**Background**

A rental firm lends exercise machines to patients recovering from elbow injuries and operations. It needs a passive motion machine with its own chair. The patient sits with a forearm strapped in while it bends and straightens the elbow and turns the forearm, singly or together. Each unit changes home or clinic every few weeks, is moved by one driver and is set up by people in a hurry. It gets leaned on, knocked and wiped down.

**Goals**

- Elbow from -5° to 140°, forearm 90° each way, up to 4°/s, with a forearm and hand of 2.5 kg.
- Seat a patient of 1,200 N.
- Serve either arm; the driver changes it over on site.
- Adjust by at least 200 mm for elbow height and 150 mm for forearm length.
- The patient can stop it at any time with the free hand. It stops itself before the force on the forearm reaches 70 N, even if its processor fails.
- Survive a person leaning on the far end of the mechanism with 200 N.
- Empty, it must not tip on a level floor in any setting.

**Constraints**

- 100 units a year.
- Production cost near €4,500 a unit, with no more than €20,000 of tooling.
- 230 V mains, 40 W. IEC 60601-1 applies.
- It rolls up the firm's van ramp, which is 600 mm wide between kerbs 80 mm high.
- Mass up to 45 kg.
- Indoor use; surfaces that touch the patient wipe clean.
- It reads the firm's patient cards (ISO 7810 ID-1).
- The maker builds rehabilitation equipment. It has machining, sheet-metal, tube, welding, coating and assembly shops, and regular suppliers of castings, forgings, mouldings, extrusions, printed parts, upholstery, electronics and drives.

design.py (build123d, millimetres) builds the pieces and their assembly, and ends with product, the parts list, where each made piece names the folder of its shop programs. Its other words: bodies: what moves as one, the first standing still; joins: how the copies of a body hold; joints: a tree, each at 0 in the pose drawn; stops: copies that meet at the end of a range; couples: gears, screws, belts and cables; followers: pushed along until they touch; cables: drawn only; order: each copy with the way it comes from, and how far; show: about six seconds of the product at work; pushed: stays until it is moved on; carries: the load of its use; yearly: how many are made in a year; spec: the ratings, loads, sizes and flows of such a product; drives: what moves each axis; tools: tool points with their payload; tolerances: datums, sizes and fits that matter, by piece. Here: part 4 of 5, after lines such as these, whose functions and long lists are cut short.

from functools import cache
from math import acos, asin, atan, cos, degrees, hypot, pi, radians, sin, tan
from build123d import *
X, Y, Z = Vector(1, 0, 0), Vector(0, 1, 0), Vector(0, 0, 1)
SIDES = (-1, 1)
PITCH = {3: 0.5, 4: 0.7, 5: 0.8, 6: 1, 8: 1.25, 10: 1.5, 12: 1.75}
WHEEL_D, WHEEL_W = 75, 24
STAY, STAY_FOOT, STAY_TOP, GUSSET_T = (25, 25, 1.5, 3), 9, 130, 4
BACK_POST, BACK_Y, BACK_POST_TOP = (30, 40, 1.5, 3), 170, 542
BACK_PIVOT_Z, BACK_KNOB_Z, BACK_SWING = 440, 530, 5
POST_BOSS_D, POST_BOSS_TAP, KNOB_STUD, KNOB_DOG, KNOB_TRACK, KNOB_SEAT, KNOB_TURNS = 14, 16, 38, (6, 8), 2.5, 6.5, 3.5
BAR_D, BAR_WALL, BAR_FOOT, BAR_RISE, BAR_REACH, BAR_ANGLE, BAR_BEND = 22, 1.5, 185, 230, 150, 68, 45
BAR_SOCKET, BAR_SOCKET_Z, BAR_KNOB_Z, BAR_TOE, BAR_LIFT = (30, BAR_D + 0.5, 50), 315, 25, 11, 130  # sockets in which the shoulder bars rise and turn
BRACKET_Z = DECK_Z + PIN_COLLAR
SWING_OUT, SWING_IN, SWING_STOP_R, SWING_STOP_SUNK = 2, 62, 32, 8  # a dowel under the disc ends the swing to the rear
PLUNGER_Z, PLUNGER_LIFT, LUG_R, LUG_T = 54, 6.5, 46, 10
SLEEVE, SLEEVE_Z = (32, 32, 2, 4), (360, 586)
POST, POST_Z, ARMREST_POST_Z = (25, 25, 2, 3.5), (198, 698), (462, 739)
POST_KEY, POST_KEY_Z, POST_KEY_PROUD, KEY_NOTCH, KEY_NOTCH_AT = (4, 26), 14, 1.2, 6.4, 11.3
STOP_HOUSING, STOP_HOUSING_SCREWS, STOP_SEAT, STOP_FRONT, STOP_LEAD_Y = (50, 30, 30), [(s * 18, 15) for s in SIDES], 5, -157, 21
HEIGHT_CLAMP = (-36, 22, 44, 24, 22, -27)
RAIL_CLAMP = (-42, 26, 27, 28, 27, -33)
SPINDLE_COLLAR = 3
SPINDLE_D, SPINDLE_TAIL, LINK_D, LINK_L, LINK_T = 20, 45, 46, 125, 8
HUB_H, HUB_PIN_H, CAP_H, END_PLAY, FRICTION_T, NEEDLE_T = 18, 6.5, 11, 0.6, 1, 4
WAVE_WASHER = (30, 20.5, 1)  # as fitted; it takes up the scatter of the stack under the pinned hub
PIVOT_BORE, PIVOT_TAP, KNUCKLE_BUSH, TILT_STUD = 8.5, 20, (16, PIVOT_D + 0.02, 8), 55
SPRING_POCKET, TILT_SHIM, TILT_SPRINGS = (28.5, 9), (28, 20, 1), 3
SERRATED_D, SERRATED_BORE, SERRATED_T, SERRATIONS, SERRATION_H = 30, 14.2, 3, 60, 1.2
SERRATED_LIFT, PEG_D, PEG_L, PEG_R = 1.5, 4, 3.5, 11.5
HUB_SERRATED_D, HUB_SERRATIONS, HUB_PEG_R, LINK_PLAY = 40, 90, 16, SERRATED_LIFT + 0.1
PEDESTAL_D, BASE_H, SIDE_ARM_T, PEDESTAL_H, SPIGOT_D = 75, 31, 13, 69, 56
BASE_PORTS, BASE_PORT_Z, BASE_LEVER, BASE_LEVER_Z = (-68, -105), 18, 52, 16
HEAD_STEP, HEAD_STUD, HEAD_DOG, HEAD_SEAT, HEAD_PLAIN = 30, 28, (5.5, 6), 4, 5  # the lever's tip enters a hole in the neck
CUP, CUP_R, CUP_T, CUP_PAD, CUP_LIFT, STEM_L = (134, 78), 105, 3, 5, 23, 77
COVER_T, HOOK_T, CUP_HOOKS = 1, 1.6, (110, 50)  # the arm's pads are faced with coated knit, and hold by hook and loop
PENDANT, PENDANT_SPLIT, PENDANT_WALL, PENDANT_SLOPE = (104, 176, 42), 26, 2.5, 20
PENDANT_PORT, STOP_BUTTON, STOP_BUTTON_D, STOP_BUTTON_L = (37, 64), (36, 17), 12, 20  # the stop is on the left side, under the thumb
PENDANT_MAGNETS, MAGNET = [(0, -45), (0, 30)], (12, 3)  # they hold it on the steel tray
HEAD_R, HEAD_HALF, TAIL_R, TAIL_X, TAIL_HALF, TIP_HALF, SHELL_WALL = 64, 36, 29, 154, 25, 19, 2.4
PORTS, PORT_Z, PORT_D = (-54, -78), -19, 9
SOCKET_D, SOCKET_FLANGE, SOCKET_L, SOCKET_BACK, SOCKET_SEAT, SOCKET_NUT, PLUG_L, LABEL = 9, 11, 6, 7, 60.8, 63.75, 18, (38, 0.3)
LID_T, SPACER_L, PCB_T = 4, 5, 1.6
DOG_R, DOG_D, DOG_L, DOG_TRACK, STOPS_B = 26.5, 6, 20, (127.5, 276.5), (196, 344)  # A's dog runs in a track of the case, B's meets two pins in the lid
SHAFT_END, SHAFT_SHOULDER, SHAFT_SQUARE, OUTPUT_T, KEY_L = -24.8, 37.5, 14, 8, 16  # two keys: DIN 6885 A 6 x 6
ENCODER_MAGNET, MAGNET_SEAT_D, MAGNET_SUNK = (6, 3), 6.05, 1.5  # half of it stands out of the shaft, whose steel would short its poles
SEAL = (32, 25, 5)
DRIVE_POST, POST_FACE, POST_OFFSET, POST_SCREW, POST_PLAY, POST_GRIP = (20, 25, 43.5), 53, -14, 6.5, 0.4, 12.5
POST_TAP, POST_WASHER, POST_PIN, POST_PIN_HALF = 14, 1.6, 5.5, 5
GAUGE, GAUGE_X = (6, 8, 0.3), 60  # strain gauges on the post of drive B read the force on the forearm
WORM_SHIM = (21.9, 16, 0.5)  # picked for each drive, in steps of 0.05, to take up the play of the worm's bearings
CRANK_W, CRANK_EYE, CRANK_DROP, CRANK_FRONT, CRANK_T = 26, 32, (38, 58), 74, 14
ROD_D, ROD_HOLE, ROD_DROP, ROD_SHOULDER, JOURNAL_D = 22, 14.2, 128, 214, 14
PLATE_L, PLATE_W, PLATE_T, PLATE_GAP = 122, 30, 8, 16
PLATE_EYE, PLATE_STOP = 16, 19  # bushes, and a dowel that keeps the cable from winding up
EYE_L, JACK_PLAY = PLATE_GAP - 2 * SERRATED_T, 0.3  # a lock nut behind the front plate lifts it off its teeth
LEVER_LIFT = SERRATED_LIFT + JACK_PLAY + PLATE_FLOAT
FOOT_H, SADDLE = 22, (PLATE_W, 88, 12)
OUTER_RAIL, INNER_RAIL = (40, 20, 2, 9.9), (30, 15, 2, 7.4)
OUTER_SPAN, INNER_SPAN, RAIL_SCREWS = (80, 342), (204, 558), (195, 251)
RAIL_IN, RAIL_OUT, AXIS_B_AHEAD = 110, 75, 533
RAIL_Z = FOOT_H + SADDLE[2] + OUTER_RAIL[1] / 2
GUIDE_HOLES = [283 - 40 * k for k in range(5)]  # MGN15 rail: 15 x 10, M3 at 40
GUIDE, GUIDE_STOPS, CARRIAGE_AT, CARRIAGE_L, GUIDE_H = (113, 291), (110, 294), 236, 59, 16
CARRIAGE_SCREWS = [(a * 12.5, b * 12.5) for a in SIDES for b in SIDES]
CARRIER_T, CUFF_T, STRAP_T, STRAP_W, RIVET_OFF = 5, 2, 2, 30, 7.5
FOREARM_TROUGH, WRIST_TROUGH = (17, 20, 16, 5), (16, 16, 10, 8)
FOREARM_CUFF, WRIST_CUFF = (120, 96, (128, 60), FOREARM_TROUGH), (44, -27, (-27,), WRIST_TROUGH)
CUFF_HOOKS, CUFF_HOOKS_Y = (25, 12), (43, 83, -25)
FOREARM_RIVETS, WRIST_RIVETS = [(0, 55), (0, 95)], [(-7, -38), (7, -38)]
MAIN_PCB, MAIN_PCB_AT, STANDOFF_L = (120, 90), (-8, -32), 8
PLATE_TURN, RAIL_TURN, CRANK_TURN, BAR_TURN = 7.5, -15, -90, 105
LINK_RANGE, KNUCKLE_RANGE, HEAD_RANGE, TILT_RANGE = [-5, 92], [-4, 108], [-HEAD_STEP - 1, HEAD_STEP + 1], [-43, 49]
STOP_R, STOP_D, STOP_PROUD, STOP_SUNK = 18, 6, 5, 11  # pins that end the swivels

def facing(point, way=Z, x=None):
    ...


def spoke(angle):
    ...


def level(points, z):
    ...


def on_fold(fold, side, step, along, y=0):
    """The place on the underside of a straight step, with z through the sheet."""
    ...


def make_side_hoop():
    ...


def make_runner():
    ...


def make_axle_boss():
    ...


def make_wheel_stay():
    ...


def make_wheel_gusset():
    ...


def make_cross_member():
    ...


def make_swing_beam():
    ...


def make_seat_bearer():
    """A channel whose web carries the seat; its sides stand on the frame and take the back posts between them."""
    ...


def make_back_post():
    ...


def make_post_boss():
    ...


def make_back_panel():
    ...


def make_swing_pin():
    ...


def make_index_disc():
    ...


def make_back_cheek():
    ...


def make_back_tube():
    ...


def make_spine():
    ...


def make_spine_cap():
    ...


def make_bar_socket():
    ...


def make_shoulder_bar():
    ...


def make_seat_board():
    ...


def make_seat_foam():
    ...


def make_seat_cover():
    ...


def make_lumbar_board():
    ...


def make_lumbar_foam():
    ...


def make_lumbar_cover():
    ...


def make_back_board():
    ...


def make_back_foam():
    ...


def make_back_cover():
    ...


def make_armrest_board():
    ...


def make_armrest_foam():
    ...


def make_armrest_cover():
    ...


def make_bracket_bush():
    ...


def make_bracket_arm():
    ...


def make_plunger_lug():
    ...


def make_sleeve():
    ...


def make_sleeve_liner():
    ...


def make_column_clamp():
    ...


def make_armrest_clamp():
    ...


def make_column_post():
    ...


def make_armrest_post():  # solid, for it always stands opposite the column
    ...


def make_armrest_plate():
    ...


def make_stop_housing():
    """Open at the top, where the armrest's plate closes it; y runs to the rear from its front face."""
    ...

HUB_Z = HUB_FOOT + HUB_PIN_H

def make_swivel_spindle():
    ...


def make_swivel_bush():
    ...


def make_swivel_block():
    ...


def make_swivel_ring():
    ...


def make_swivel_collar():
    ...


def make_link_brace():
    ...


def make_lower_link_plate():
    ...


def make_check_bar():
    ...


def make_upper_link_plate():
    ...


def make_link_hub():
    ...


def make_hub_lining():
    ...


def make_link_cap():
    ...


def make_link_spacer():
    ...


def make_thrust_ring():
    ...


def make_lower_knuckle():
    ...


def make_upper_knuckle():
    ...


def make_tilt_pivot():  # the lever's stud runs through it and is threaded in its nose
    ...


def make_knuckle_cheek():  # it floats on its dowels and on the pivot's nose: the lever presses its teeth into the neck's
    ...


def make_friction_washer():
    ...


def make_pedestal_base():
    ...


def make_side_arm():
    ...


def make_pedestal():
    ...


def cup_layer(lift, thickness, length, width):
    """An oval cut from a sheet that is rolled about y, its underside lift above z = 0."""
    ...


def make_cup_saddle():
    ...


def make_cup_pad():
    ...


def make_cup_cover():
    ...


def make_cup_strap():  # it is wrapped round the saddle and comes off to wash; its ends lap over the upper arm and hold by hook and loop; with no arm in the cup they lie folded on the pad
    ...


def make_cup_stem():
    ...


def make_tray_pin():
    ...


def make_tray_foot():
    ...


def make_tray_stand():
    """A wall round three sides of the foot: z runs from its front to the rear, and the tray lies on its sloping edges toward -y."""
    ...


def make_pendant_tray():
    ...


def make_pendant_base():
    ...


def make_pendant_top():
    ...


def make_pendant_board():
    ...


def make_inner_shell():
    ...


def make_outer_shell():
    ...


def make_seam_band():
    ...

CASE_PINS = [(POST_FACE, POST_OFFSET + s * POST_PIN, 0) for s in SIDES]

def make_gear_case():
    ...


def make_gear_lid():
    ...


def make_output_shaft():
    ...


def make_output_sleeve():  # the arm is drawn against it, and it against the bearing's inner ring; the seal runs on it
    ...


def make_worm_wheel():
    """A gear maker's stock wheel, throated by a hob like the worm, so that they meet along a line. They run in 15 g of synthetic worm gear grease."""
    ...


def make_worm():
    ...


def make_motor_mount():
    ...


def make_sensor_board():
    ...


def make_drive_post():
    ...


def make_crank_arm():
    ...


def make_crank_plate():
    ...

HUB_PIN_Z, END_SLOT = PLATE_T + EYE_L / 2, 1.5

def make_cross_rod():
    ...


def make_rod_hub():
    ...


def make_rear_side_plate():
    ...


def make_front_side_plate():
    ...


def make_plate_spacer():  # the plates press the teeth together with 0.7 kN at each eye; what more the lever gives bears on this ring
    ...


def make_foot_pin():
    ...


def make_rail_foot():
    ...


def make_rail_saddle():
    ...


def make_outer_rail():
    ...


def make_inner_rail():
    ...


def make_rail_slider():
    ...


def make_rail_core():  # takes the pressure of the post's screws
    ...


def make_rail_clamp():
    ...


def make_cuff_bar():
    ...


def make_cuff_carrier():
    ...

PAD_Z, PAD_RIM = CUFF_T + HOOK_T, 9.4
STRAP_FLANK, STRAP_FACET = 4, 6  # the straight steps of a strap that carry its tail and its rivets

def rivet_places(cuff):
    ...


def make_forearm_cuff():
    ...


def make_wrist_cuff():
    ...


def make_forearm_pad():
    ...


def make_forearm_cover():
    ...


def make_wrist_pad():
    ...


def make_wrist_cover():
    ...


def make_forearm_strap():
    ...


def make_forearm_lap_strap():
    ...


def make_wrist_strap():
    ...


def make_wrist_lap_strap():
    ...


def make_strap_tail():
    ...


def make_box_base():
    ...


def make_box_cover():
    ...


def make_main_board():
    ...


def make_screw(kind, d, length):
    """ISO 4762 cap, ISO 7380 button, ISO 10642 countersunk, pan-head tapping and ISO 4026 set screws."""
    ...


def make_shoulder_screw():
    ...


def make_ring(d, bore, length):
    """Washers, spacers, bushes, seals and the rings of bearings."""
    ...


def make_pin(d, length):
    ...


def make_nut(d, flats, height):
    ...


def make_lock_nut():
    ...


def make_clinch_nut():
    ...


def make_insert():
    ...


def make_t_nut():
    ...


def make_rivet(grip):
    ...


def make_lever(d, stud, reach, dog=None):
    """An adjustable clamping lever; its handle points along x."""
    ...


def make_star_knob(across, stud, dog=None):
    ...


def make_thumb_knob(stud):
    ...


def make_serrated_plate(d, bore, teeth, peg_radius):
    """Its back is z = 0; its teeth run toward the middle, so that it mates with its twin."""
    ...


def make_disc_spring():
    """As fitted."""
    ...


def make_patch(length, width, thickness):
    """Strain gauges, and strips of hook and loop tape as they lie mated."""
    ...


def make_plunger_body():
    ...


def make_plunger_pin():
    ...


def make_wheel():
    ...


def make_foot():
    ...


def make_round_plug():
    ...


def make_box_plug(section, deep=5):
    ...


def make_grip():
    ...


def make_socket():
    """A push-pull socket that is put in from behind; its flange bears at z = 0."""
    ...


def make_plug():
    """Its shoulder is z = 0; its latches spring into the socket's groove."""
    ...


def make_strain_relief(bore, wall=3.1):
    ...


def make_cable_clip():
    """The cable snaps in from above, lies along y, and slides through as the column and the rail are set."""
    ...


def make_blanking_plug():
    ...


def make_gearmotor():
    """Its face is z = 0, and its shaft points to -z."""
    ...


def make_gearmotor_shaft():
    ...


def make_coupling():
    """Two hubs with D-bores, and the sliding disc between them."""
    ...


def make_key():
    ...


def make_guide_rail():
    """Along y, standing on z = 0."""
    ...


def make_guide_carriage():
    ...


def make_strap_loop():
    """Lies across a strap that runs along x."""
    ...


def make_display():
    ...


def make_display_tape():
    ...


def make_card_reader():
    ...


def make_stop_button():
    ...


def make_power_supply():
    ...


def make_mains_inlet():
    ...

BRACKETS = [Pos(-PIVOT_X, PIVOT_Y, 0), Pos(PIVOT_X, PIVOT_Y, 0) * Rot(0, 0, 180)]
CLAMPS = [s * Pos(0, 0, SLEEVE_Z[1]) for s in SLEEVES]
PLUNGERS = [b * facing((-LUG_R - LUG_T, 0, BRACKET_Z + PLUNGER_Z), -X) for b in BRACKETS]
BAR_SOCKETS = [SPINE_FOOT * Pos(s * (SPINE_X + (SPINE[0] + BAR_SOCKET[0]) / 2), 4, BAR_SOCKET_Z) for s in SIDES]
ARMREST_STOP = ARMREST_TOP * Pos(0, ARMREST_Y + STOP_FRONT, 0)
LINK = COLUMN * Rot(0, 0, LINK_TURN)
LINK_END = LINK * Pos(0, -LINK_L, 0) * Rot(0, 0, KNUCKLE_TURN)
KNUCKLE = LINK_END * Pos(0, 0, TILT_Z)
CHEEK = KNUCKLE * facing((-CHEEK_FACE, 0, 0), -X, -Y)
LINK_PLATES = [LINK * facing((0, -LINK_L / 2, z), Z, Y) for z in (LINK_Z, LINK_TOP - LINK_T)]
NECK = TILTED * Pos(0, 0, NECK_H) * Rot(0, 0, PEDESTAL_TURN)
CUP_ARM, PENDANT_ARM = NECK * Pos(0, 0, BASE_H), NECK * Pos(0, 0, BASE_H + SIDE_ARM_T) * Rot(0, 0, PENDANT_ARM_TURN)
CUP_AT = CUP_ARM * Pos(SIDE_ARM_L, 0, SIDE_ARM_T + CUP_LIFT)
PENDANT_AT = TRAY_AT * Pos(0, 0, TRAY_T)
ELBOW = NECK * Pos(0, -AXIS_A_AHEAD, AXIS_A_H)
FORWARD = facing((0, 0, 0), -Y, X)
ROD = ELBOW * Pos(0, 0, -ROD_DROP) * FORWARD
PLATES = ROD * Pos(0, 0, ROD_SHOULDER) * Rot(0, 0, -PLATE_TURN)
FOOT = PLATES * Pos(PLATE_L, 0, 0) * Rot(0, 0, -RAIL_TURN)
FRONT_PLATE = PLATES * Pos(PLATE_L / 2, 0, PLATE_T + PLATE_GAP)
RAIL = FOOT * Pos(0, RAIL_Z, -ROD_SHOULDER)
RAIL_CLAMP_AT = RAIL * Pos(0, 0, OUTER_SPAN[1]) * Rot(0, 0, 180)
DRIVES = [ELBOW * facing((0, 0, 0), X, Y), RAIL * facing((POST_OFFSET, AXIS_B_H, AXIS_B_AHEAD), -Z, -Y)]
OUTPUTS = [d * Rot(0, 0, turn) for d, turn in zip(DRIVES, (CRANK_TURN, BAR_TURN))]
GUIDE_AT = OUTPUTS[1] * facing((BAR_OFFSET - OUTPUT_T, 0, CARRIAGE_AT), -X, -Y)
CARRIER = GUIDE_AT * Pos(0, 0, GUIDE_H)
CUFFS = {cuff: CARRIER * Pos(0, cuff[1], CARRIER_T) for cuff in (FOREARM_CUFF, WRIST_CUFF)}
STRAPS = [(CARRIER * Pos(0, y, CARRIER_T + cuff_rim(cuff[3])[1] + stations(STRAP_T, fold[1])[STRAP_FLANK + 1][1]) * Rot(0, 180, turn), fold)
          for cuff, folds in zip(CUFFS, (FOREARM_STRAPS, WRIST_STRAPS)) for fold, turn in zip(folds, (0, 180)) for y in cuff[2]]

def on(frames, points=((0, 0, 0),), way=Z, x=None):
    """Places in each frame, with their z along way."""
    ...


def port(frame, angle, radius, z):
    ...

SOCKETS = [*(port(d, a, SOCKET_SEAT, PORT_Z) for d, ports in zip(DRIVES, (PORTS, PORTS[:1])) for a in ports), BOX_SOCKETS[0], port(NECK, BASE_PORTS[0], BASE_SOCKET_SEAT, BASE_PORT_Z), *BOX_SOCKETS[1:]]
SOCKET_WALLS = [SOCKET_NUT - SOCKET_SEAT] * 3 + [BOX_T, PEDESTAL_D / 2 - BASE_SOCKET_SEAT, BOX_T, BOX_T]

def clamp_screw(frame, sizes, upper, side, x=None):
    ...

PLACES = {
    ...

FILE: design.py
    "Drive post": on(DRIVES, [(POST_FACE, POST_OFFSET, 0)], X, Y),
    "Strain gauge": [DRIVES[1] * facing((GAUGE_X, POST_OFFSET, s * DRIVE_POST[1] / 2), Z * s, X) for s in SIDES],
    "Post pin": on(DRIVES, [Vector(p) + X * (x - POST_PIN_HALF) for x in (0, DRIVE_POST[2]) for p in CASE_PINS], X),
    "Post washer": on(DRIVES, [(POST_FACE + DRIVE_POST[2] + POST_GRIP, POST_OFFSET, s * POST_SCREW) for s in SIDES], X),
    "Post screw, thread lock": on(DRIVES, [(POST_FACE + DRIVE_POST[2] + POST_GRIP + POST_WASHER, POST_OFFSET, s * POST_SCREW) for s in SIDES], X),
    "Socket": SOCKETS[:5],
    "Lead socket": SOCKETS[5:6],
    "Stop socket": SOCKETS[6:],
    "Socket nut": [socket * Pos(0, 0, wall) for socket, wall in zip(SOCKETS, SOCKET_WALLS)],
    "Plug": on(SOCKETS[:5], [(0, 0, SOCKET_L)]),
    "Lead plug": on(SOCKETS[5:6], [(0, 0, SOCKET_L)]),
    "Stop plug": on(SOCKETS[6:], [(0, 0, SOCKET_L)]),
    "Strain relief": [port(NECK, BASE_PORTS[1], PEDESTAL_D / 2, BASE_PORT_Z)],
    "Lead relief": on(PENDANT_AT, [(*PENDANT_PORT, 0)], -Z) + on(ARMREST_STOP, [(0, STOP_LEAD_Y, -STOP_HOUSING[2])], -Z),
    "Blanking plug": [port(DRIVES[1], PORTS[1], HEAD_R - 0.3, PORT_Z)],
    "Output washer": on(OUTPUTS, [(0, 0, SHAFT_SHOULDER + OUTPUT_T)]),
    "Output screw, thread lock": on(OUTPUTS, [(0, 0, SHAFT_SHOULDER + OUTPUT_T + 2)]),
    "Crank arm": [OUTPUTS[0] * Pos(0, 0, SHAFT_SHOULDER)],
    "Crank plate": [ELBOW * FORWARD * Pos(0, 0, CRANK_FRONT - CRANK_T)],
    "Cross rod": [ROD * Pos(0, 0, CRANK_FRONT)],
    "Rod hub": [ROD * Pos(0, 0, ROD_SHOULDER + PLATE_T)],
    "Rod pin": on(ROD, [(0, -PLATE_STOP - 2, ROD_SHOULDER + HUB_PIN_Z)], Y),
    "Rear side plate": [PLATES * Pos(PLATE_L / 2, 0, 0)],
    "Front side plate": [FRONT_PLATE],
    "Plate bush": on(PLATES, [(x, 0, z + 0.2) for z in (0, PLATE_T + PLATE_GAP) for x in (0, PLATE_L)]),
    "Plate stop": on(PLATES, [(PLATE_STOP, 0, 0)]),
    "Plate spacer": on(PLATES, [(PLATE_L / 2, 0, PLATE_T)]),
    "Plate lever": on(FRONT_PLATE, [(0, 0, PLATE_T)], Z, spoke(-12)),
    "Plate lever nut": on(PLATES, [(PLATE_L / 2, 0, z) for z in (-LEVER_LIFT, PLATE_T + PLATE_GAP - JACK_PLAY)], -Z),
    "Foot pin": [FOOT],
    "Foot cross pin": on(FOOT, [(-14, 0, HUB_PIN_Z)], X),
    "Rail foot": [FOOT * Pos(0, 0, PLATE_T)],
    "Rail saddle": on(RAIL, [(0, FOOT_H - RAIL_Z, sum(RAIL_SCREWS) / 2)], Y, X),
    "Outer rail": [RAIL],
    "Rail screw, thread lock": on(RAIL, [(0, OUTER_RAIL[2] - OUTER_RAIL[1] / 2, z) for z in RAIL_SCREWS], Y),
    "Outer rail plug": on(RAIL, [(0, 0, OUTER_SPAN[0])], -Z, X),
    "Rail clamp": [RAIL_CLAMP_AT],
    "Rail lever": [clamp_screw(RAIL_CLAMP_AT, RAIL_CLAMP, True, -1, (1, 0, -1)), clamp_screw(RAIL_CLAMP_AT, RAIL_CLAMP, False, 1, (3, 0, 2))],
    "Inner rail": [RAIL],
    "Rail slider": [RAIL],
    "Rail core": [RAIL * Pos(0, 0.25, AXIS_B_AHEAD)],
    "Inner rail plug": on(RAIL, [(0, 0, INNER_SPAN[1])], Z, X),
    "Cuff bar": [OUTPUTS[1] * Pos(0, 0, SHAFT_SHOULDER)],
    "Guide rail": [GUIDE_AT],
    "Guide screw": on(GUIDE_AT, [(0, y - CARRIAGE_AT, 5.5) for y in GUIDE_HOLES]),
    "Guide stop": on(GUIDE_AT, [(0, y - CARRIAGE_AT, -OUTPUT_T) for y in GUIDE_STOPS]),
    "Guide carriage": [GUIDE_AT],
    "Cuff carrier": [CARRIER],
    "Carrier screw, thread lock": on(CARRIER, level(CARRIAGE_SCREWS, CARRIER_T)),
    "Forearm cuff": [CUFFS[FOREARM_CUFF]],
    "Wrist cuff": [CUFFS[WRIST_CUFF]],
    "Cuff hook and loop": on(CARRIER, [(0, y, CARRIER_T + CUFF_T) for y in CUFF_HOOKS_Y], Z, X),
    "Forearm pad": [CUFFS[FOREARM_CUFF] * Pos(0, 0, PAD_Z)],
    "Forearm cover": [CUFFS[FOREARM_CUFF] * Pos(0, 0, PAD_Z + FOREARM_TROUGH[3])],
    "Wrist pad": [CUFFS[WRIST_CUFF] * Pos(0, 0, PAD_Z)],
    "Wrist cover": [CUFFS[WRIST_CUFF] * Pos(0, 0, PAD_Z + WRIST_TROUGH[3])],
    "Forearm strap": [place for place, fold in STRAPS[:2]],
    "Forearm lap strap": [place for place, fold in STRAPS[2:4]],
    "Wrist strap": [STRAPS[4][0]],
    "Wrist lap strap": [STRAPS[5][0]],
    "Strap tail": [place * on_fold(fold, 1, STRAP_FLANK, fold[1][STRAP_FLANK] - 6) * Rot(0, 180, 0) for place, fold in STRAPS],
    "Strap loop": [place * on_fold(fold, 1, STRAP_FLANK, fold[1][STRAP_FLANK] - 10.5) for place, fold in STRAPS],
    "Cuff rivet": on(CARRIER, level(FOREARM_RIVETS + WRIST_RIVETS, CARRIER_T + CUFF_T)),
    "Strap rivet": [frame * place * Pos(0, 0, CUFF_T) for cuff, frame in CUFFS.items() for place in rivet_places(cuff)],
}


def placed(name, piece):
    return [place * piece for place in PLACES[name]]


if __name__ == "__main__":
    assembly = Compound(children=[
        *placed("Side hoop", make_side_hoop()),  # Side hoop
        *placed("Runner", make_runner()),  # Runner
        *placed("Axle boss", make_axle_boss()),  # Axle boss
        *placed("Wheel stay", make_wheel_stay()),  # Wheel stay
        *placed("Wheel gusset", make_wheel_gusset()),  # Wheel gusset
        *placed("Cross member", make_cross_member()),  # Cross member
        *placed("Swing beam", make_swing_beam()),  # Swing beam
        *placed("Swing pin", make_swing_pin()),  # Swing pin
        *placed("Seat bearer", make_seat_bearer()),  # Seat bearer
        *placed("Back post", make_back_post()),  # Back post
        *placed("Post boss", make_post_boss()),  # Post boss
        *placed("Back panel", make_back_panel()),  # Back panel
        *placed("Runner plug", make_round_plug()),  # Runner plug
        *placed("Back post plug", make_box_plug(BACK_POST)),  # Back post plug
        *placed("Stay plug", make_box_plug(STAY)),  # Stay plug
        *placed("Foot", make_foot()),  # Foot
        *placed("Foot screw", make_screw("tapping", 4.8, 13)),  # Foot screw
        *placed("Wheel", make_wheel()),  # Wheel
        *placed("Wheel axle tube", make_ring(12, 8.2, WHEEL_W + 1)),  # Wheel axle tube
        *placed("Wheel washer", make_ring(16, 8.4, 1.6)),  # Wheel washer
        *placed("Wheel screw", make_screw("button", 8, 40)),  # Wheel screw
        *placed("Box base", make_box_base()),  # Box base
        *placed("Box cover", make_box_cover()),  # Box cover
        *placed("Box screw", make_screw("tapping", 4.8, 9.5)),  # Box screw
        *placed("Cover nut", make_clinch_nut()),  # Cover nut
        *placed("Cover screw", make_screw("button", 4, 8)),  # Cover screw
        *placed("Standoff", make_ring(4.2, 3, STANDOFF_L)),  # Standoff
        *placed("Main board", make_main_board()),  # Main board
        *placed("Main board screw", make_screw("button", 3, 6)),  # Main board screw
        *placed("Power supply", make_power_supply()),  # Power supply
        *placed("Supply screw", make_screw("button", 3, 6)),  # Supply screw
        *placed("Mains inlet", make_mains_inlet()),  # Mains inlet
        *placed("Earth stud", make_pin(4, 10)),  # Earth stud
        *placed("Earth tag", make_ring(9, 4.3, 1.6)),  # Earth tag
        *placed("Earth nut", make_nut(4, 7, 3.2)),  # Earth nut
        *placed("Frame earth tag", make_ring(10, 5.3, 1.6)),  # Frame earth tag
        *placed("Frame earth screw", make_screw("tapping", 4.8, 13)),  # Frame earth screw
        *placed("Index disc", make_index_disc()),  # Index disc
        *placed("Swing stop", make_pin(STOP_D, 24)),  # Swing stop
        *placed("Disc screw, thread lock", make_screw("countersunk", 6, 16)),  # Disc screw, thread lock
        *placed("Seat board", make_seat_board()),  # Seat board
        *placed("Seat foam", make_seat_foam()),  # Seat foam
        *placed("Seat cover", make_seat_cover()),  # Seat cover
        *placed("T-nut", make_t_nut()),  # T-nut
        *placed("Seat screw", make_screw("button", 6, 12)),  # Seat screw
        *placed("Back cheek", make_back_cheek()),  # Back cheek
        *placed("Back tube", make_back_tube()),  # Back tube
        *placed("Spine", make_spine()),  # Spine
        *placed("Spine cap", make_spine_cap()),  # Spine cap
        *placed("Bar socket", make_bar_socket()),  # Bar socket
        *placed("Bar knob", make_thumb_knob(12)),  # Bar knob
        *placed("Shoulder bar", make_shoulder_bar()),  # Shoulder bar
        *placed("Bar grip", make_grip()),  # Bar grip
        *placed("Lumbar board", make_lumbar_board()),  # Lumbar board
        *placed("Lumbar foam", make_lumbar_foam()),  # Lumbar foam
        *placed("Lumbar cover", make_lumbar_cover()),  # Lumbar cover
        *placed("Back board", make_back_board()),  # Back board
        *placed("Back foam", make_back_foam()),  # Back foam
        *placed("Back cover", make_back_cover()),  # Back cover
        *placed("Back pad screw, thread lock", make_screw("button", 6, 12)),  # Back pad screw, thread lock
        *placed("Back pivot screw, thread lock", make_shoulder_screw()),  # Back pivot screw, thread lock
        *placed("Back knob", make_star_knob(30, KNOB_STUD, KNOB_DOG)),  # Back knob
        *placed("Bracket bush", make_bracket_bush()),  # Bracket bush
        *placed("Bracket arm", make_bracket_arm()),  # Bracket arm
        *placed("Plunger lug", make_plunger_lug()),  # Plunger lug
        *placed("Sleeve", make_sleeve()),  # Sleeve
        *placed("Sleeve liner", make_sleeve_liner()),  # Sleeve liner
        *placed("Cable clip", make_cable_clip()),  # Cable clip
        *placed("Plunger body", make_plunger_body()),  # Plunger body
        *placed("Plunger pin", make_plunger_pin()),  # Plunger pin
        *placed("Column clamp", make_column_clamp()),  # Column clamp
        *placed("Armrest clamp", make_armrest_clamp()),  # Armrest clamp
        *placed("Clamp screw", make_screw("button", 6, 35)),  # Clamp screw
        *placed("Height lever", make_lever(6, 35, 42)),  # Height lever
        *placed("Armrest post", make_armrest_post()),  # Armrest post
        *placed("Armrest plate", make_armrest_plate()),  # Armrest plate
        *placed("Armrest board", make_armrest_board()),  # Armrest board
        *placed("Armrest foam", make_armrest_foam()),  # Armrest foam
        *placed("Armrest cover", make_armrest_cover()),  # Armrest cover
        *placed("Armrest screw", make_screw("button", 6, 20)),  # Armrest screw
        *placed("Stop housing", make_stop_housing()),  # Stop housing
        *placed("Stop housing screw", make_screw("button", 4, 12)),  # Stop housing screw
        *placed("Column post", make_column_post()),  # Column post
        *placed("Post plug", make_box_plug(POST, 10)),  # Post plug
        *placed("Post key", make_pin(*POST_KEY)),  # Post key
        *placed("Swivel spindle", make_swivel_spindle()),  # Swivel spindle
        *placed("Swivel bush", make_swivel_bush()),  # Swivel bush
        *placed("Swivel block", make_swivel_block()),  # Swivel block
        *placed("Swivel ring", make_swivel_ring()),  # Swivel ring
        *placed("Swivel collar", make_swivel_collar()),  # Swivel collar
        *placed("Swivel washer", make_ring(*WAVE_WASHER)),  # Swivel washer
        *placed("Link brace", make_link_brace()),  # Link brace
        *placed("Brace screw", make_screw("button", 6, 16)),  # Brace screw
        *placed("Lower link plate", make_lower_link_plate()),  # Lower link plate
        *placed("Check bar", make_check_bar()),  # Check bar
        *placed("Upper link plate", make_upper_link_plate()),  # Upper link plate
        *placed("Link hub", make_link_hub()),  # Link hub
        *placed("Hub lining", make_hub_lining()),  # Hub lining
        *placed("Hub serrated plate", make_serrated_plate(HUB_SERRATED_D, SPINDLE_D + 0.2, HUB_SERRATIONS, HUB_PEG_R)),  # Hub serrated plate
        *placed("Hub pin", make_pin(5, 40)),  # Hub pin
        *placed("Link bearing", make_ring(21, 8.05, NEEDLE_T)),  # Link bearing
        *placed("Link knob", make_star_knob(42, 40)),  # Link knob
        *placed("Link cap", make_link_cap()),  # Link cap
        *placed("Cap screw, thread lock", make_screw("countersunk", 8, 20)),  # Cap screw, thread lock
        *placed("Link spacer", make_link_spacer()),  # Link spacer
        *placed("Thrust ring", make_thrust_ring()),  # Thrust ring
        *placed("Lower knuckle", make_lower_knuckle()),  # Lower knuckle
        *placed("Knuckle cheek", make_knuckle_cheek()),  # Knuckle cheek
        *placed("Cheek pin", make_pin(5, 16)),  # Cheek pin
        *placed("Friction washer", make_friction_washer()),  # Friction washer
        *placed("Serrated plate", make_serrated_plate(SERRATED_D, SERRATED_BORE, SERRATIONS, PEG_R)),  # Serrated plate
        *placed("Tilt bearing", make_ring(21, 8.05, NEEDLE_T)),  # Tilt bearing
        *placed("Tilt lever", make_lever(8, TILT_STUD, 65)),  # Tilt lever
        *placed("Tilt lever nut, thread lock", make_nut(8, 13, 4)),  # Tilt lever nut, thread lock
        *placed("Tilt pivot, thread lock", make_tilt_pivot()),  # Tilt pivot, thread lock
        *placed("Tilt shim", make_ring(*TILT_SHIM)),  # Tilt shim
        *placed("Tilt spring", make_disc_spring()),  # Tilt spring
        *placed("Upper knuckle", make_upper_knuckle()),  # Upper knuckle
        *placed("Knuckle bush", make_ring(*KNUCKLE_BUSH)),  # Knuckle bush
        *placed("Swivel stop", make_pin(STOP_D, STOP_PROUD + STOP_SUNK)),  # Swivel stop
        *placed("Pedestal base", make_pedestal_base()),  # Pedestal base
        *placed("Pedestal lever", make_lever(8, HEAD_STUD, 48, HEAD_DOG)),  # Pedestal lever
        *placed("Side arm", make_side_arm()),  # Side arm
        *placed("Arm screw", make_screw("set", 6, 8)),  # Arm screw
        *placed("Pedestal", make_pedestal()),  # Pedestal
        *placed("Stack screw", make_screw("cap", 6, 35)),  # Stack screw
        *placed("Cup stem", make_cup_stem()),  # Cup stem
        *placed("Cup saddle", make_cup_saddle()),  # Cup saddle
        *placed("Cup hook and loop", cup_layer(CUP_T, HOOK_T, *CUP_HOOKS)),  # Cup hook and loop
        *placed("Cup pad", make_cup_pad()),  # Cup pad
        *placed("Cup cover", make_cup_cover()),  # Cup cover
        *placed("Cup strap", make_cup_strap()),  # Cup strap
        *placed("Cup knob", make_thumb_knob(12)),  # Cup knob
        *placed("Tray pin", make_tray_pin()),  # Tray pin
        *placed("Tray foot", make_tray_foot()),  # Tray foot
        *placed("Tray stand", make_tray_stand()),  # Tray stand
        *placed("Pendant tray", make_pendant_tray()),  # Pendant tray
        *placed("Tray screw", make_screw("set", 6, 10)),  # Tray screw
        *placed("Pendant base", make_pendant_base()),  # Pendant base
        *placed("Pendant top", make_pendant_top()),  # Pendant top
        *placed("Pendant board", make_pendant_board()),  # Pendant board
        *placed("Display", make_display()),  # Display
        *placed("Display tape", make_display_tape()),  # Display tape
        *placed("Card reader", make_card_reader()),  # Card reader
        *placed("Pendant board screw", make_screw("tapping", 2.9, 9.5)),  # Pendant board screw
        *placed("Stop button", make_stop_button()),  # Stop button
        *placed("Stop button nut", make_nut(STOP_BUTTON_D, 14, 2)),  # Stop button nut
        *placed("Pendant magnet", make_pin(*MAGNET)),  # Pendant magnet
        *placed("Pendant screw", make_screw("tapping", 2.9, 13)),  # Pendant screw
        *placed("Gear case", make_gear_case()),  # Gear case
        *placed("Shaft seal", make_ring(*SEAL)),  # Shaft seal
        *placed("Stop pin", make_pin(STOP_D, 16)),  # Stop pin
        *placed("Output shaft", make_output_shaft()),  # Output shaft
        *placed("Output sleeve", make_output_sleeve()),  # Output sleeve
        *placed("Key", make_key()),  # Key
        *placed("Worm wheel", make_worm_wheel()),  # Worm wheel
        *placed("Dog pin", make_pin(DOG_D, DOG_L)),  # Dog pin
        *placed("Wheel shim", make_ring(26, 20.1, 1)),  # Wheel shim
        *placed("Output bearing inner", make_ring(27, 20, 12)),  # Output bearing inner
        *placed("Output bearing outer", make_ring(42, 27.6, 12)),  # Output bearing outer
        *placed("Encoder magnet", make_pin(*ENCODER_MAGNET)),  # Encoder magnet
        *placed("Worm", make_worm()),  # Worm
        *placed("Worm bearing inner", make_ring(12.5, 8, 7)),  # Worm bearing inner
        *placed("Worm bearing outer", make_ring(22, 13.1, 7)),  # Worm bearing outer
        *placed("Worm shim", make_ring(*WORM_SHIM)),  # Worm shim
        *placed("Gear lid", make_gear_lid()),  # Gear lid
        *placed("Lid screw", make_screw("button", 4, 12)),  # Lid screw
        *placed("Motor mount", make_motor_mount()),  # Motor mount
        *placed("Gearmotor", make_gearmotor()),  # Gearmotor
        *placed("Gearmotor shaft", make_gearmotor_shaft()),  # Gearmotor shaft
        *placed("Coupling", make_coupling()),  # Coupling
        *placed("Motor screw", make_screw("cap", 3, 12)),  # Motor screw
        *placed("Mount screw", make_screw("cap", 3, 30)),  # Mount screw
        *placed("Board spacer", make_ring(6, 3.2, SPACER_L)),  # Board spacer
        *placed("Sensor board", make_sensor_board()),  # Sensor board
        *placed("Sensor screw", make_screw("button", 3, 12)),  # Sensor screw
        *placed("Seam band", make_seam_band()),  # Seam band
        *placed("Inner shell", make_inner_shell()),  # Inner shell
        *placed("Outer shell", make_outer_shell()),  # Outer shell
        *placed("Tip insert", make_insert()),  # Tip insert
        *placed("Shell screw", make_screw("button", 4, 20)),  # Shell screw
        *placed("Tip screw", make_screw("button", 4, 25)),  # Tip screw
        *placed("Drive post", make_drive_post()),  # Drive post
        *placed("Strain gauge", make_patch(*GAUGE)),  # Strain gauge
        *placed("Post pin", make_pin(4, 2 * POST_PIN_HALF)),  # Post pin
        *placed("Post washer", make_ring(11, 6.4, POST_WASHER)),  # Post washer
        *placed("Post screw, thread lock", make_screw("cap", 6, 70)),  # Post screw, thread lock
        *placed("Strain relief", make_strain_relief(6)),  # Strain relief
        *placed("Socket", make_socket()),  # Socket
        *placed("Lead socket", make_socket()),  # Lead socket
        *placed("Stop socket", make_socket()),  # Stop socket
        *placed("Socket nut", make_nut(SOCKET_D, 11, 2)),  # Socket nut
        *placed("Plug", make_plug()),  # Plug
        *placed("Lead plug", make_plug()),  # Lead plug
        *placed("Stop plug", make_plug()),  # Stop plug
        *placed("Lead relief", make_strain_relief(4, PENDANT_WALL + 0.1)),  # Lead relief
        *placed("Blanking plug", make_blanking_plug()),  # Blanking plug
        *placed("Output washer", make_ring(24, 8.4, 2)),  # Output washer
        *placed("Output screw, thread lock", make_screw("button", 8, 16)),  # Output screw, thread lock
        *placed("Crank arm", make_crank_arm()),  # Crank arm
        *placed("Crank plate", make_crank_plate()),  # Crank plate
        *placed("Cross rod", make_cross_rod()),  # Cross rod
        *placed("Rod hub", make_rod_hub()),  # Rod hub
        *placed("Rod pin", make_pin(5, 35)),  # Rod pin
        *placed("Rear side plate", make_rear_side_plate()),  # Rear side plate
        *placed("Front side plate", make_front_side_plate()),  # Front side plate
        *placed("Plate bush", make_ring(PLATE_EYE, JOURNAL_D + 0.02, PLATE_T - 0.4)),  # Plate bush
        *placed("Plate stop", make_pin(5, 20)),  # Plate stop
        *placed("Plate spacer", make_plate_spacer()),  # Plate spacer
        *placed("Plate lever", make_lever(8, 45, 45)),  # Plate lever
        *placed("Plate lever nut", make_lock_nut()),  # Plate lever nut
        *placed("Foot pin", make_foot_pin()),  # Foot pin
        *placed("Foot cross pin", make_pin(4, 28)),  # Foot cross pin
        *placed("Rail foot", make_rail_foot()),  # Rail foot
        *placed("Rail saddle", make_rail_saddle()),  # Rail saddle
        *placed("Outer rail", make_outer_rail()),  # Outer rail
        *placed("Rail screw, thread lock", make_screw("button", 5, 12)),  # Rail screw, thread lock
        *placed("Outer rail plug", make_box_plug(OUTER_RAIL)),  # Outer rail plug
        *placed("Rail clamp", make_rail_clamp()),  # Rail clamp
        *placed("Rail lever", make_lever(6, 25, 36)),  # Rail lever
        *placed("Inner rail", make_inner_rail()),  # Inner rail
        *placed("Rail slider", make_rail_slider()),  # Rail slider
        *placed("Rail core", make_rail_core()),  # Rail core
        *placed("Inner rail plug", make_box_plug(INNER_RAIL, 8)),  # Inner rail plug
        *placed("Cuff bar", make_cuff_bar()),  # Cuff bar
        *placed("Guide rail", make_guide_rail()),  # Guide rail
        *placed("Guide screw", make_screw("cap", 3, 12)),  # Guide screw
        *placed("Guide stop", make_pin(4, 20)),  # Guide stop
        *placed("Guide carriage", make_guide_carriage()),  # Guide carriage
        *placed("Cuff carrier", make_cuff_carrier()),  # Cuff carrier
        *placed("Carrier screw, thread lock", make_screw("button", 3, 8)),  # Carrier screw, thread lock
        *placed("Forearm cuff", make_forearm_cuff()),  # Forearm cuff
        *placed("Wrist cuff", make_wrist_cuff()),  # Wrist cuff

        *placed("Cuff hook and loop", make_patch(*CUFF_HOOKS, HOOK_T)),  # Cuff hook and loop
        *placed("Forearm pad", make_forearm_pad()),  # Forearm pad
        *placed("Forearm cover", make_forearm_cover()),  # Forearm cover
        *placed("Wrist pad", make_wrist_pad()),  # Wrist pad
        *placed("Wrist cover", make_wrist_cover()),  # Wrist cover
        *placed("Forearm strap", make_forearm_strap()),  # Forearm strap
        *placed("Forearm lap strap", make_forearm_lap_strap()),  # Forearm lap strap
        *placed("Wrist strap", make_wrist_strap()),  # Wrist strap
        *placed("Wrist lap strap", make_wrist_lap_strap()),  # Wrist lap strap
        *placed("Strap tail", make_strap_tail()),  # Strap tail
        *placed("Strap loop", make_strap_loop()),  # Strap loop
        *placed("Cuff rivet", make_rivet(7)),  # Cuff rivet
        *placed("Strap rivet", make_rivet(4)),  # Strap rivet
    ])


# ---------------------------------------------------------------- the product

WHITE, BLUE, BLACK_CLOTH = "#e4e4e6 paint", "#24479e plastic", "#1c1c1e rubber"
WORLD = Location()
SOCKET_THREAD = {"male": True, "d": SOCKET_D, "pitch": 0.6, "from": [0, 0, 0], "to": [0, 0, SOCKET_L]}


def made(folder, material, finish, threads=()):
    return {"folder": folder, "material": material, "finish": finish, **({"threads": list(threads)} if threads else {})}


def bought(name, finish, material, grams, **more):
    return {"bought": name, "finish": finish, "material": material, "grams": grams, **more}


def standard(name, finish="stainless steel"):
    return {"bought": name, "finish": finish}


def male(d, end, start=0):
    return {"male": True, "d": d, "pitch": PITCH[d], "from": [0, 0, -start], "to": [0, 0, -end]}


def female(d, mouth, run):
    return {"male": False, "d": d, "pitch": PITCH[d], "from": list(mouth), "to": list(Vector(mouth) + run)}


def copies(*names):
    """Every copy of each piece; a name with its number stands for itself."""
    return [c for n in names for c in ([f"{n}-{k + 1}" for k in range(len(PLACES[n]))] if n in PLACES else [n])]


def some(name, first, last):
    return copies(name)[first - 1:last]


def half(k, *names):
    """The copies on side k, or in drive k."""
    return [c for n in names for c in copies(n)[k * len(PLACES[n]) // 2:(k + 1) * len(PLACES[n]) // 2]]


def place_of(copy):
    name, number = copy.rsplit("-", 1)
    return PLACES[name][int(number) - 1]


def spot(frame, point=(0, 0, 0)):
    return [round(v, 3) for v in (frame * Pos(Vector(point))).position]


def way_in(frame, way=Z):
    return [round(v, 6) for v in (frame * Pos(Vector(way).normalized())).position - frame.position]


def joint(name, kind, base, body, frame, limits=None, way=Z, **more):
    return {"name": name, "type": kind, "on": base, "moves": body, "at": spot(frame), "axis": way_in(frame, way), **({"range": limits} if limits else {}), **more}


def joined(kind, first, second):
    """Joins two lists of copies in step; the shorter one is spread over the longer."""
    first, second = (copies(c) if isinstance(c, str) else c for c in (first, second))
    count = max(len(first), len(second))
    return [[first[k * len(first) // count], second[k * len(second) // count], kind] for k in range(count)]


def fit(names, travel=40, way=Z):
    """One step for each copy, which comes in along an axis of its own."""
    return [{"put": [c], "from": way_in(place_of(c), way), "travel": travel} for c in (copies(names) if isinstance(names, str) else copies(*names))]


def unit(names, travel, way=Z):
    """The parts of one bought unit."""
    return [{**fit(names[:1], travel, way)[0], "put": list(names)}]


def group(name, steps, frame, way, travel, **more):
    first = {"put": steps[0]["put"]}
    return [{"group": name, "steps": [first, *steps[1:]]}, {"put": ["@" + name], "from": way_in(frame, way), "travel": travel, **more}]


CASE_PARTS = ("Gear case", "Shaft seal", "Stop pin", "Output bearing outer", "Worm bearing outer", "Worm shim", "Gear lid", "Lid screw", "Motor mount", "Gearmotor", "Motor screw",
              "Mount screw", "Board spacer", "Sensor board", "Sensor screw", "Seam band", "Inner shell", "Outer shell", "Tip insert", "Shell screw", "Tip screw",
              "Drive post", "Post pin", "Post washer", "Post screw, thread lock")
OUTPUT_PARTS = ("Output shaft", "Output sleeve", "Key", "Worm wheel", "Dog pin", "Wheel shim", "Output bearing inner", "Encoder magnet", "Output washer", "Output screw, thread lock")
WORM_PARTS = ("Worm", "Worm bearing inner", "Gearmotor shaft", "Coupling")
HUB_PARTS = ("Link hub", "Hub lining", "Hub pin", "Link cap", "Cap screw, thread lock")
BRACKET_PARTS = ("Bracket bush", "Bracket arm", "Plunger lug", "Sleeve", "Sleeve liner", "Plunger body", "Clamp screw", "Height lever")
BACK_KNOBS, BAR_NAMES = ("right back knob", "left back knob"), ("right shoulder bar", "left shoulder bar")
SIDE_NAMES, CLAMP_NAMES, DRIVE_NAMES = ("column", "armrest"), ("Column clamp-1", "Armrest clamp-1"), ("flexion", "rotation")
PAD_NAMES, STRAP_NAMES = ("Seat", "Lumbar", "Back", "Armrest"), copies("Forearm strap", "Forearm lap strap", "Wrist strap", "Wrist lap strap")


def connector(*numbers):
    return [f"{part}-{n}" for n in numbers for part in ("Socket", "Socket nut", "Plug")]


def pad_parts(k):
    return [f"{PAD_NAMES[k]} {layer}-1" for layer in ("board", "foam", "cover")] + some("T-nut", 4 * k + 1, 4 * k + 4)


BODIES = {
    "frame": ["Side hoop-1"],
    "right wheel": ["Wheel-1"],
    "left wheel": ["Wheel-2"],
    "backrest": copies("Back cheek", "Back tube", "Spine", "Spine cap", "Bar socket", "Bar knob", "Back pad screw, thread lock") + pad_parts(1) + pad_parts(2),
    **{name: half(k, "Shoulder bar", "Bar grip") for k, name in enumerate(BAR_NAMES)},
    **{name: half(k, "Back knob") for k, name in enumerate(BACK_KNOBS)},
    **{f"{side} bracket": half(k, *BRACKET_PARTS) + [CLAMP_NAMES[k], f"Cable clip-{k + 1}"] for k, side in enumerate(SIDE_NAMES)},
    **{f"{side} plunger": half(k, "Plunger pin") for k, side in enumerate(SIDE_NAMES)},
    "armrest": copies("Armrest post", "Armrest plate", "Armrest screw", "Stop housing", "Stop housing screw", "Stop button-2", "Stop button nut-2", "Lead relief-2") + pad_parts(3),
    "column": copies("Column post", "Swivel spindle", "Post plug", "Post key", "Swivel stop-1", "Hub serrated plate-1") + half(0, *HUB_PARTS),
    "link": copies("Swivel bush", "Swivel block", "Swivel ring", "Swivel collar", "Swivel washer", "Link brace", "Brace screw", "Lower link plate", "Link spacer"),
    "check bar": copies("Check bar"),
    "upper plate": copies("Upper link plate", "Link bearing", "Thrust ring") + half(1, "Hub serrated plate"),
    "link knob": copies("Link knob"),
    "knuckle": copies("Lower knuckle", "Knuckle bush", "Tilt shim", "Cheek pin", "Swivel stop-2", "Hub serrated plate-2") + half(1, *HUB_PARTS),
    "cheek": copies("Knuckle cheek", "Serrated plate-1", "Tilt bearing"),
    "neck": copies("Upper knuckle", "Tilt pivot, thread lock", "Tilt spring", "Friction washer", "Serrated plate-2", "Swivel stop-3", "Swivel stop-4"),
    "tilt lever": copies("Tilt lever", "Tilt lever nut, thread lock"),
    "pedestal lever": copies("Pedestal lever"),
    "pedestal": copies("Pedestal base", "Pedestal", "Stack screw", "Strain relief") + connector(1, 2, 5) + half(0, *CASE_PARTS),
    "cup arm": half(0, "Side arm", "Arm screw") + copies("Cup knob"),
    "cup": copies("Cup stem", "Cup saddle", "Cup hook and loop", "Cup pad", "Cup cover", "Cup strap"),
    "pendant arm": half(1, "Side arm", "Arm screw") + copies("Tray pin", "Tray foot", "Tray stand", "Pendant tray", "Tray screw", "Pendant base", "Pendant top", "Pendant board", "Display",
                                                             "Display tape", "Card reader", "Pendant board screw", "Stop button-1", "Stop button nut-1", "Pendant magnet", "Pendant screw", "Lead relief-1"),
    "flexion worm": half(0, *WORM_PARTS),
    "crank": half(0, *OUTPUT_PARTS) + copies("Crank arm", "Crank plate", "Cross rod", "Rod hub", "Rod pin", "Serrated plate-5"),
    "side plates": copies("Rear side plate", "Plate stop", "Plate spacer") + half(0, "Plate bush"),
    "front plate": copies("Front side plate", "Serrated plate-3", "Serrated plate-4") + half(1, "Plate bush"),
    "plate lever": copies("Plate lever", "Plate lever nut"),
    "rail": copies("Rail foot", "Rail saddle", "Outer rail", "Rail screw, thread lock", "Outer rail plug", "Rail clamp", "Rail lever", "Foot pin", "Foot cross pin", "Serrated plate-6", "Cable clip-3"),
    "slide": copies("Inner rail", "Rail slider", "Rail core", "Inner rail plug", "Blanking plug", "Strain gauge") + connector(3) + half(1, *CASE_PARTS),
    "rotation worm": half(1, *WORM_PARTS),
    "cuff bar": half(1, *OUTPUT_PARTS) + copies("Cuff bar", "Guide rail", "Guide screw", "Guide stop"),
    "cuffs": copies("Guide carriage", "Cuff carrier", "Carrier screw, thread lock", "Forearm cuff", "Wrist cuff", "Cuff hook and loop",
                    "Forearm pad", "Forearm cover", "Wrist pad", "Wrist cover", *STRAP_NAMES, "Strap tail", "Strap loop", "Cuff rivet", "Strap rivet"),
}

# Frames and brackets are MIG welded; the sheet, the crank and the stainless pieces are TIG welded.
# Spindle and cross rod are turned from quenched and tempered bar, and preheated for their welds.
WELDS = [("Side hoop", "Runner"), ("Axle boss", "Runner"), ("Wheel stay", "Axle boss"), ("Wheel gusset", "Wheel stay"), ("Cross member", "Side hoop"),
         ("Swing beam", "Side hoop"), ("Swing pin", "Swing beam"), ("Seat bearer", "Cross member"), ("Seat bearer", "Swing beam"), ("Back post", "Seat bearer"),
         ("Post boss", "Back post"), ("Back panel", "Back post"), ("Back cheek", "Back tube"), ("Spine", "Back tube"), ("Spine cap", "Spine"), ("Bar socket", "Spine"),
         ("Bracket arm", "Bracket bush"), ("Plunger lug", "Bracket arm"), ("Sleeve", "Bracket arm"), ("Armrest plate", "Armrest post"), ("Swivel spindle", "Column post"), ("Cup stem", "Cup saddle"),
         ("Tray pin", "Tray foot"), ("Tray stand", "Tray foot"), ("Pendant tray", "Tray stand"), ("Crank arm", "Crank plate"), ("Cross rod", "Crank plate"), ("Rail foot", "Rail saddle")]
PRESSED = [("Runner plug", "Runner"), ("Back post plug", "Back post"), ("Stay plug", "Wheel stay"), ("Cover nut", "Box base"), ("Standoff", "Box base"),
           ("Earth stud", ["Box base-1", "Box base-1", "Box cover-1"]), ("Mains inlet", "Box base"), ("T-nut", [f"{pad} board-1" for pad in PAD_NAMES]), ("Bar grip", "Shoulder bar"),
           ("Post plug", "Column post"), ("Post key", "Column post"), ("Swivel bush", "Swivel block"), ("Hub pin", "Link hub"), ("Knuckle bush", "Lower knuckle"),
           ("Cheek pin", "Lower knuckle"), ("Swivel stop", ["Link hub-1", "Link hub-2", "Upper knuckle-1", "Upper knuckle-1"]), ("Swing stop", "Index disc"),
           ("Post pin", "Drive post"), ("Crank arm", ["Output shaft-1"]), ("Cuff bar", ["Output shaft-2"]),
           ("Shaft seal", "Gear case"), ("Stop pin", "Gear lid"), ("Key", "Output shaft"), ("Dog pin", "Worm wheel"), ("Output bearing inner", "Output shaft"),
           (["Worm bearing inner-1", "Worm bearing inner-3"], "Worm"), (["Worm bearing outer-2", "Worm bearing outer-4"], "Gear case"), ("Tip insert", "Inner shell"),
           ("Rod pin", "Rod hub"), ("Foot cross pin", "Rail foot"), ("Plate bush", ["Rear side plate-1", "Front side plate-1"]), ("Plate stop", "Rear side plate"),
           ("Outer rail plug", "Outer rail"), ("Inner rail plug", "Inner rail"), ("Guide stop", "Cuff bar"), ("Blanking plug", ["Outer shell-2"])]
SNAPPED = [("Strain relief", "Pedestal base"), ("Lead relief", ["Pendant base-1", "Stop housing-1"]), ("Plug", "Socket"), ("Lead plug", "Lead socket"), ("Stop plug", "Stop socket")]
# The arm's pads are closed-cell foam faced with PU-coated knit. The hooks of each pair of tapes are stuck to the shell and the loops to the pad,
# so the pads peel off to be washed or renewed, and the cuffs then come off the carriage by four screws. The straps are PU-coated webbing, and wipe clean.
GLUED = [*((f"{pad} {layer}", f"{pad} board") for pad in PAD_NAMES for layer in ("foam", "cover")), ("Encoder magnet", "Output shaft"),
         *((f"{pad} cover", f"{pad} pad") for pad in ("Cup", "Forearm", "Wrist")), ("Cup hook and loop", "Cup saddle"), ("Cup hook and loop", "Cup pad"),
         ("Cuff hook and loop", ["Forearm cuff-1", "Wrist cuff-1"]), ("Cuff hook and loop", ["Forearm pad-1", "Wrist pad-1"]), ("Strain gauge", ["Drive post-2"]),
         ("Plate spacer", "Rear side plate"), ("Hub serrated plate", ["Link hub-1", "Link hub-2", "Upper link plate-1", "Upper link plate-1"]), ("Rail slider", "Inner rail"), ("Sleeve liner", "Sleeve"), ("Display tape", "Pendant top"),
         ("Display", "Display tape"), ("Hub lining", "Link hub"), ("Friction washer", "Upper knuckle"), ("Pendant magnet", "Pendant base"),
         ("Rail core", "Inner rail"), ("Cable clip", ["Sleeve-1", "Sleeve-2", "Outer rail-1"]),
         ("Serrated plate", ["Knuckle cheek-1", "Upper knuckle-1", "Front side plate-1", "Front side plate-1", "Rod hub-1", "Rail foot-1"])]
JOINS = [j for kind, pairs in (("weld", WELDS), ("press", PRESSED), ("snap", SNAPPED), ("glue", GLUED)) for pair in pairs for j in joined(kind, *pair)] + [
    *joined("clamp", list(CLAMP_NAMES), "Sleeve"), *joined("clamp", "Rail clamp", "Outer rail"),
    *joined("sew", "Strap tail", STRAP_NAMES), *joined("crimp", "Strap loop", STRAP_NAMES), *joined("tie", "Cup strap", "Cup saddle"), *joined("magnet", "Pendant magnet", "Pendant tray")]

POST_DROP = [top - SLEEVE_Z[1] - HEIGHT_CLAMP[3] for top in (POST_Z[1] - SPINDLE_COLLAR, ARMREST_POST_Z[1])]
POST_OUT = [SLEEVE_Z[1] + HEIGHT_CLAMP[3] - foot + 3 for foot in (POST_Z[0], ARMREST_POST_Z[0])]
CUFF_FLOAT = [GUIDE_STOPS[0] + 2 + CARRIAGE_L / 2 - CARRIAGE_AT, GUIDE_STOPS[1] - 2 - CARRIAGE_L / 2 - CARRIAGE_AT]
SIDE_SWING = [round(PLATE_TURN + 90 + s * (179.9 - degrees(asin(5 / PLATE_STOP))), 1) for s in SIDES]
LEVER_TURN, TEETH_TURN, HEAD_TURN = (360 * lift / PITCH[8] for lift in (LEVER_LIFT, SERRATED_LIFT, HEAD_SEAT + 1))
PLATES_FREE, LINK_FREE = {"plate lever": LEVER_TURN}, {"height": 200, "link knob": TEETH_TURN, "link lift": SERRATED_LIFT}
SWINGS = [[-SWING_OUT, SWING_IN], [-SWING_IN, SWING_OUT]]
BAR_OUT, CUP_DROP = BAR_SOCKET_Z + BAR_SOCKET[2] - BAR_FOOT + 2, CUP_LIFT - STRAP_T
JOINTS = [
    *(joint(name, "hinge", "frame", name, place) for name, place in zip(("right wheel", "left wheel"), PLACES["Wheel"])),
    # Backed off, the tips of the knobs leave their seats and run in the tracks; there are three seats.
    joint("recline", "hinge", "frame", "backrest", Pos(0, BACK_Y, BACK_PIVOT_Z), [-BACK_SWING, BACK_SWING], -X, holds_by=["Back knob-1", "Back cheek-1"],
          after={name: 360 * KNOB_TURNS for name in BACK_KNOBS}),
    *(joint(name, "screw", "frame", name, place, [0, 360 * (POST_BOSS_TAP + 1) / PITCH[8]], pitch=PITCH[8], comes_out=True) for name, place in zip(BACK_KNOBS, PLACES["Back knob"])),
    # Stowed, the shoulder bars point to the rear; for use they are raised, swung forward over the shoulders and locked.
    *(joint(name, "turn-slide", "backrest", name, BAR_SOCKETS[k] * Pos(0, 0, BAR_KNOB_Z), {"slide": [0, BAR_OUT]}, comes_out=True, after={f"{name}.slide": BAR_LIFT},
            holds_by=half(k, "Bar knob", "Shoulder bar")) for k, name in enumerate(BAR_NAMES)),
    *(joint(f"{side} swing", "hinge", "frame", f"{side} bracket", BRACKETS[k] * Pos(0, 0, BRACKET_Z), SWINGS[k], after={f"{side} plunger": PLUNGER_LIFT},
            holds_by=half(k, "Plunger pin", "Index disc")) for k, side in enumerate(SIDE_NAMES)),
    *(joint(f"{side} plunger", "slide", f"{side} bracket", f"{side} plunger", PLUNGERS[k], [0, PLUNGER_LIFT], holds_by=half(k, "Plunger pin", "Plunger body"))
      for k, side in enumerate(SIDE_NAMES)),
    joint("armrest height", "slide", "armrest bracket", "armrest", CLAMPS[1], [-POST_DROP[1], POST_OUT[1]], comes_out=True, holds_by=["Armrest clamp-1", "Armrest post-1"]),
    joint("height", "slide", "column bracket", "column", CLAMPS[0], [-POST_DROP[0], POST_OUT[0]], comes_out=True, holds_by=["Column clamp-1", "Column post-1"]),
    # Teeth hold both swivels in steps of 4 degrees; with the knob backed off, they lift the upper plate and ride over each other.
    # The post's key lets it into the right sleeve with the link forward, and into the left one a quarter turn on, so that there too
    # the swivels run from across the seat to a little outward. As the link turns, its pin pushes the check bar into the knuckle's track.
    joint("link knob", "screw", "link", "link knob", place_of("Link knob-1"), [0, 360 * (LINK_T + 1) / PITCH[8]], pitch=PITCH[8], comes_out=True),
    joint("link lift", "slide", "link", "upper plate", LINK_PLATES[1], [0, SERRATED_LIFT], holds_by=["Link knob-1", "Link bearing-1"], after={"link knob": TEETH_TURN}),
    joint("link swivel", "hinge", "column", "link", LINK * Pos(0, 0, HUB_Z), LINK_RANGE, holds_by=["Hub serrated plate-3", "Hub serrated plate-1"], after=LINK_FREE),
    joint("knuckle swivel", "hinge", "link", "knuckle", LINK_END * Pos(0, 0, HUB_Z), KNUCKLE_RANGE, holds_by=["Hub serrated plate-4", "Hub serrated plate-2"],
          after={**LINK_FREE, "link swivel": LINK_RANGE[0]}),
    joint("check bar", "slide", "link", "check bar", place_of("Check bar-1"), [-27, 1], X),
    # The teeth hold the tilt in steps of 6 degrees. The lever backs off until its nut meets the pivot, and lets them ride over each other.
    # The springs' 8 kN on the lining then still hold 48 N m, against 35 from the head and a strapped-in arm; the shim is picked to give them their fitted height.
    joint("tilt lever", "screw", "neck", "tilt lever", place_of("Tilt lever-1"), [0, TEETH_TURN], pitch=PITCH[8]),
    joint("cheek lift", "slide", "knuckle", "cheek", CHEEK, [0, SERRATED_LIFT], holds_by=["Tilt lever-1", "Tilt bearing-1"], after={"tilt lever": TEETH_TURN}),
    joint("tilt", "hinge", "knuckle", "neck", KNUCKLE, TILT_RANGE, X, holds_by=some("Serrated plate", 1, 2), after={"tilt lever": TEETH_TURN, "cheek lift": SERRATED_LIFT}),
    # The lever's tip stands in one of three holes in the neck and presses on its floor; the knuckle swivel gives the angles between.
    joint("pedestal lever", "screw", "pedestal", "pedestal lever", place_of("Pedestal lever-1"), [0, 360 * 16 / PITCH[8]], pitch=PITCH[8], comes_out=True),
    joint("head swivel", "hinge", "neck", "pedestal", NECK * Pos(0, 0, BASE_LEVER_Z), HEAD_RANGE, holds_by=["Pedestal lever-1", "Upper knuckle-1"], after={"pedestal lever": HEAD_TURN}),
    # For the left arm both side arms swing to the mirrored places, and cup and tray change arms.
    joint("cup swing", "hinge", "pedestal", "cup arm", CUP_ARM * Pos(0, 0, SIDE_ARM_T / 2), [-42, 88], holds_by=["Arm screw-1", "Pedestal-1"]),
    joint("cup height", "slide", "cup arm", "cup", CUP_AT, [-CUP_DROP, STEM_L - CUP_LIFT + 2], comes_out=True, holds_by=["Cup knob-1", "Cup stem-1"]),
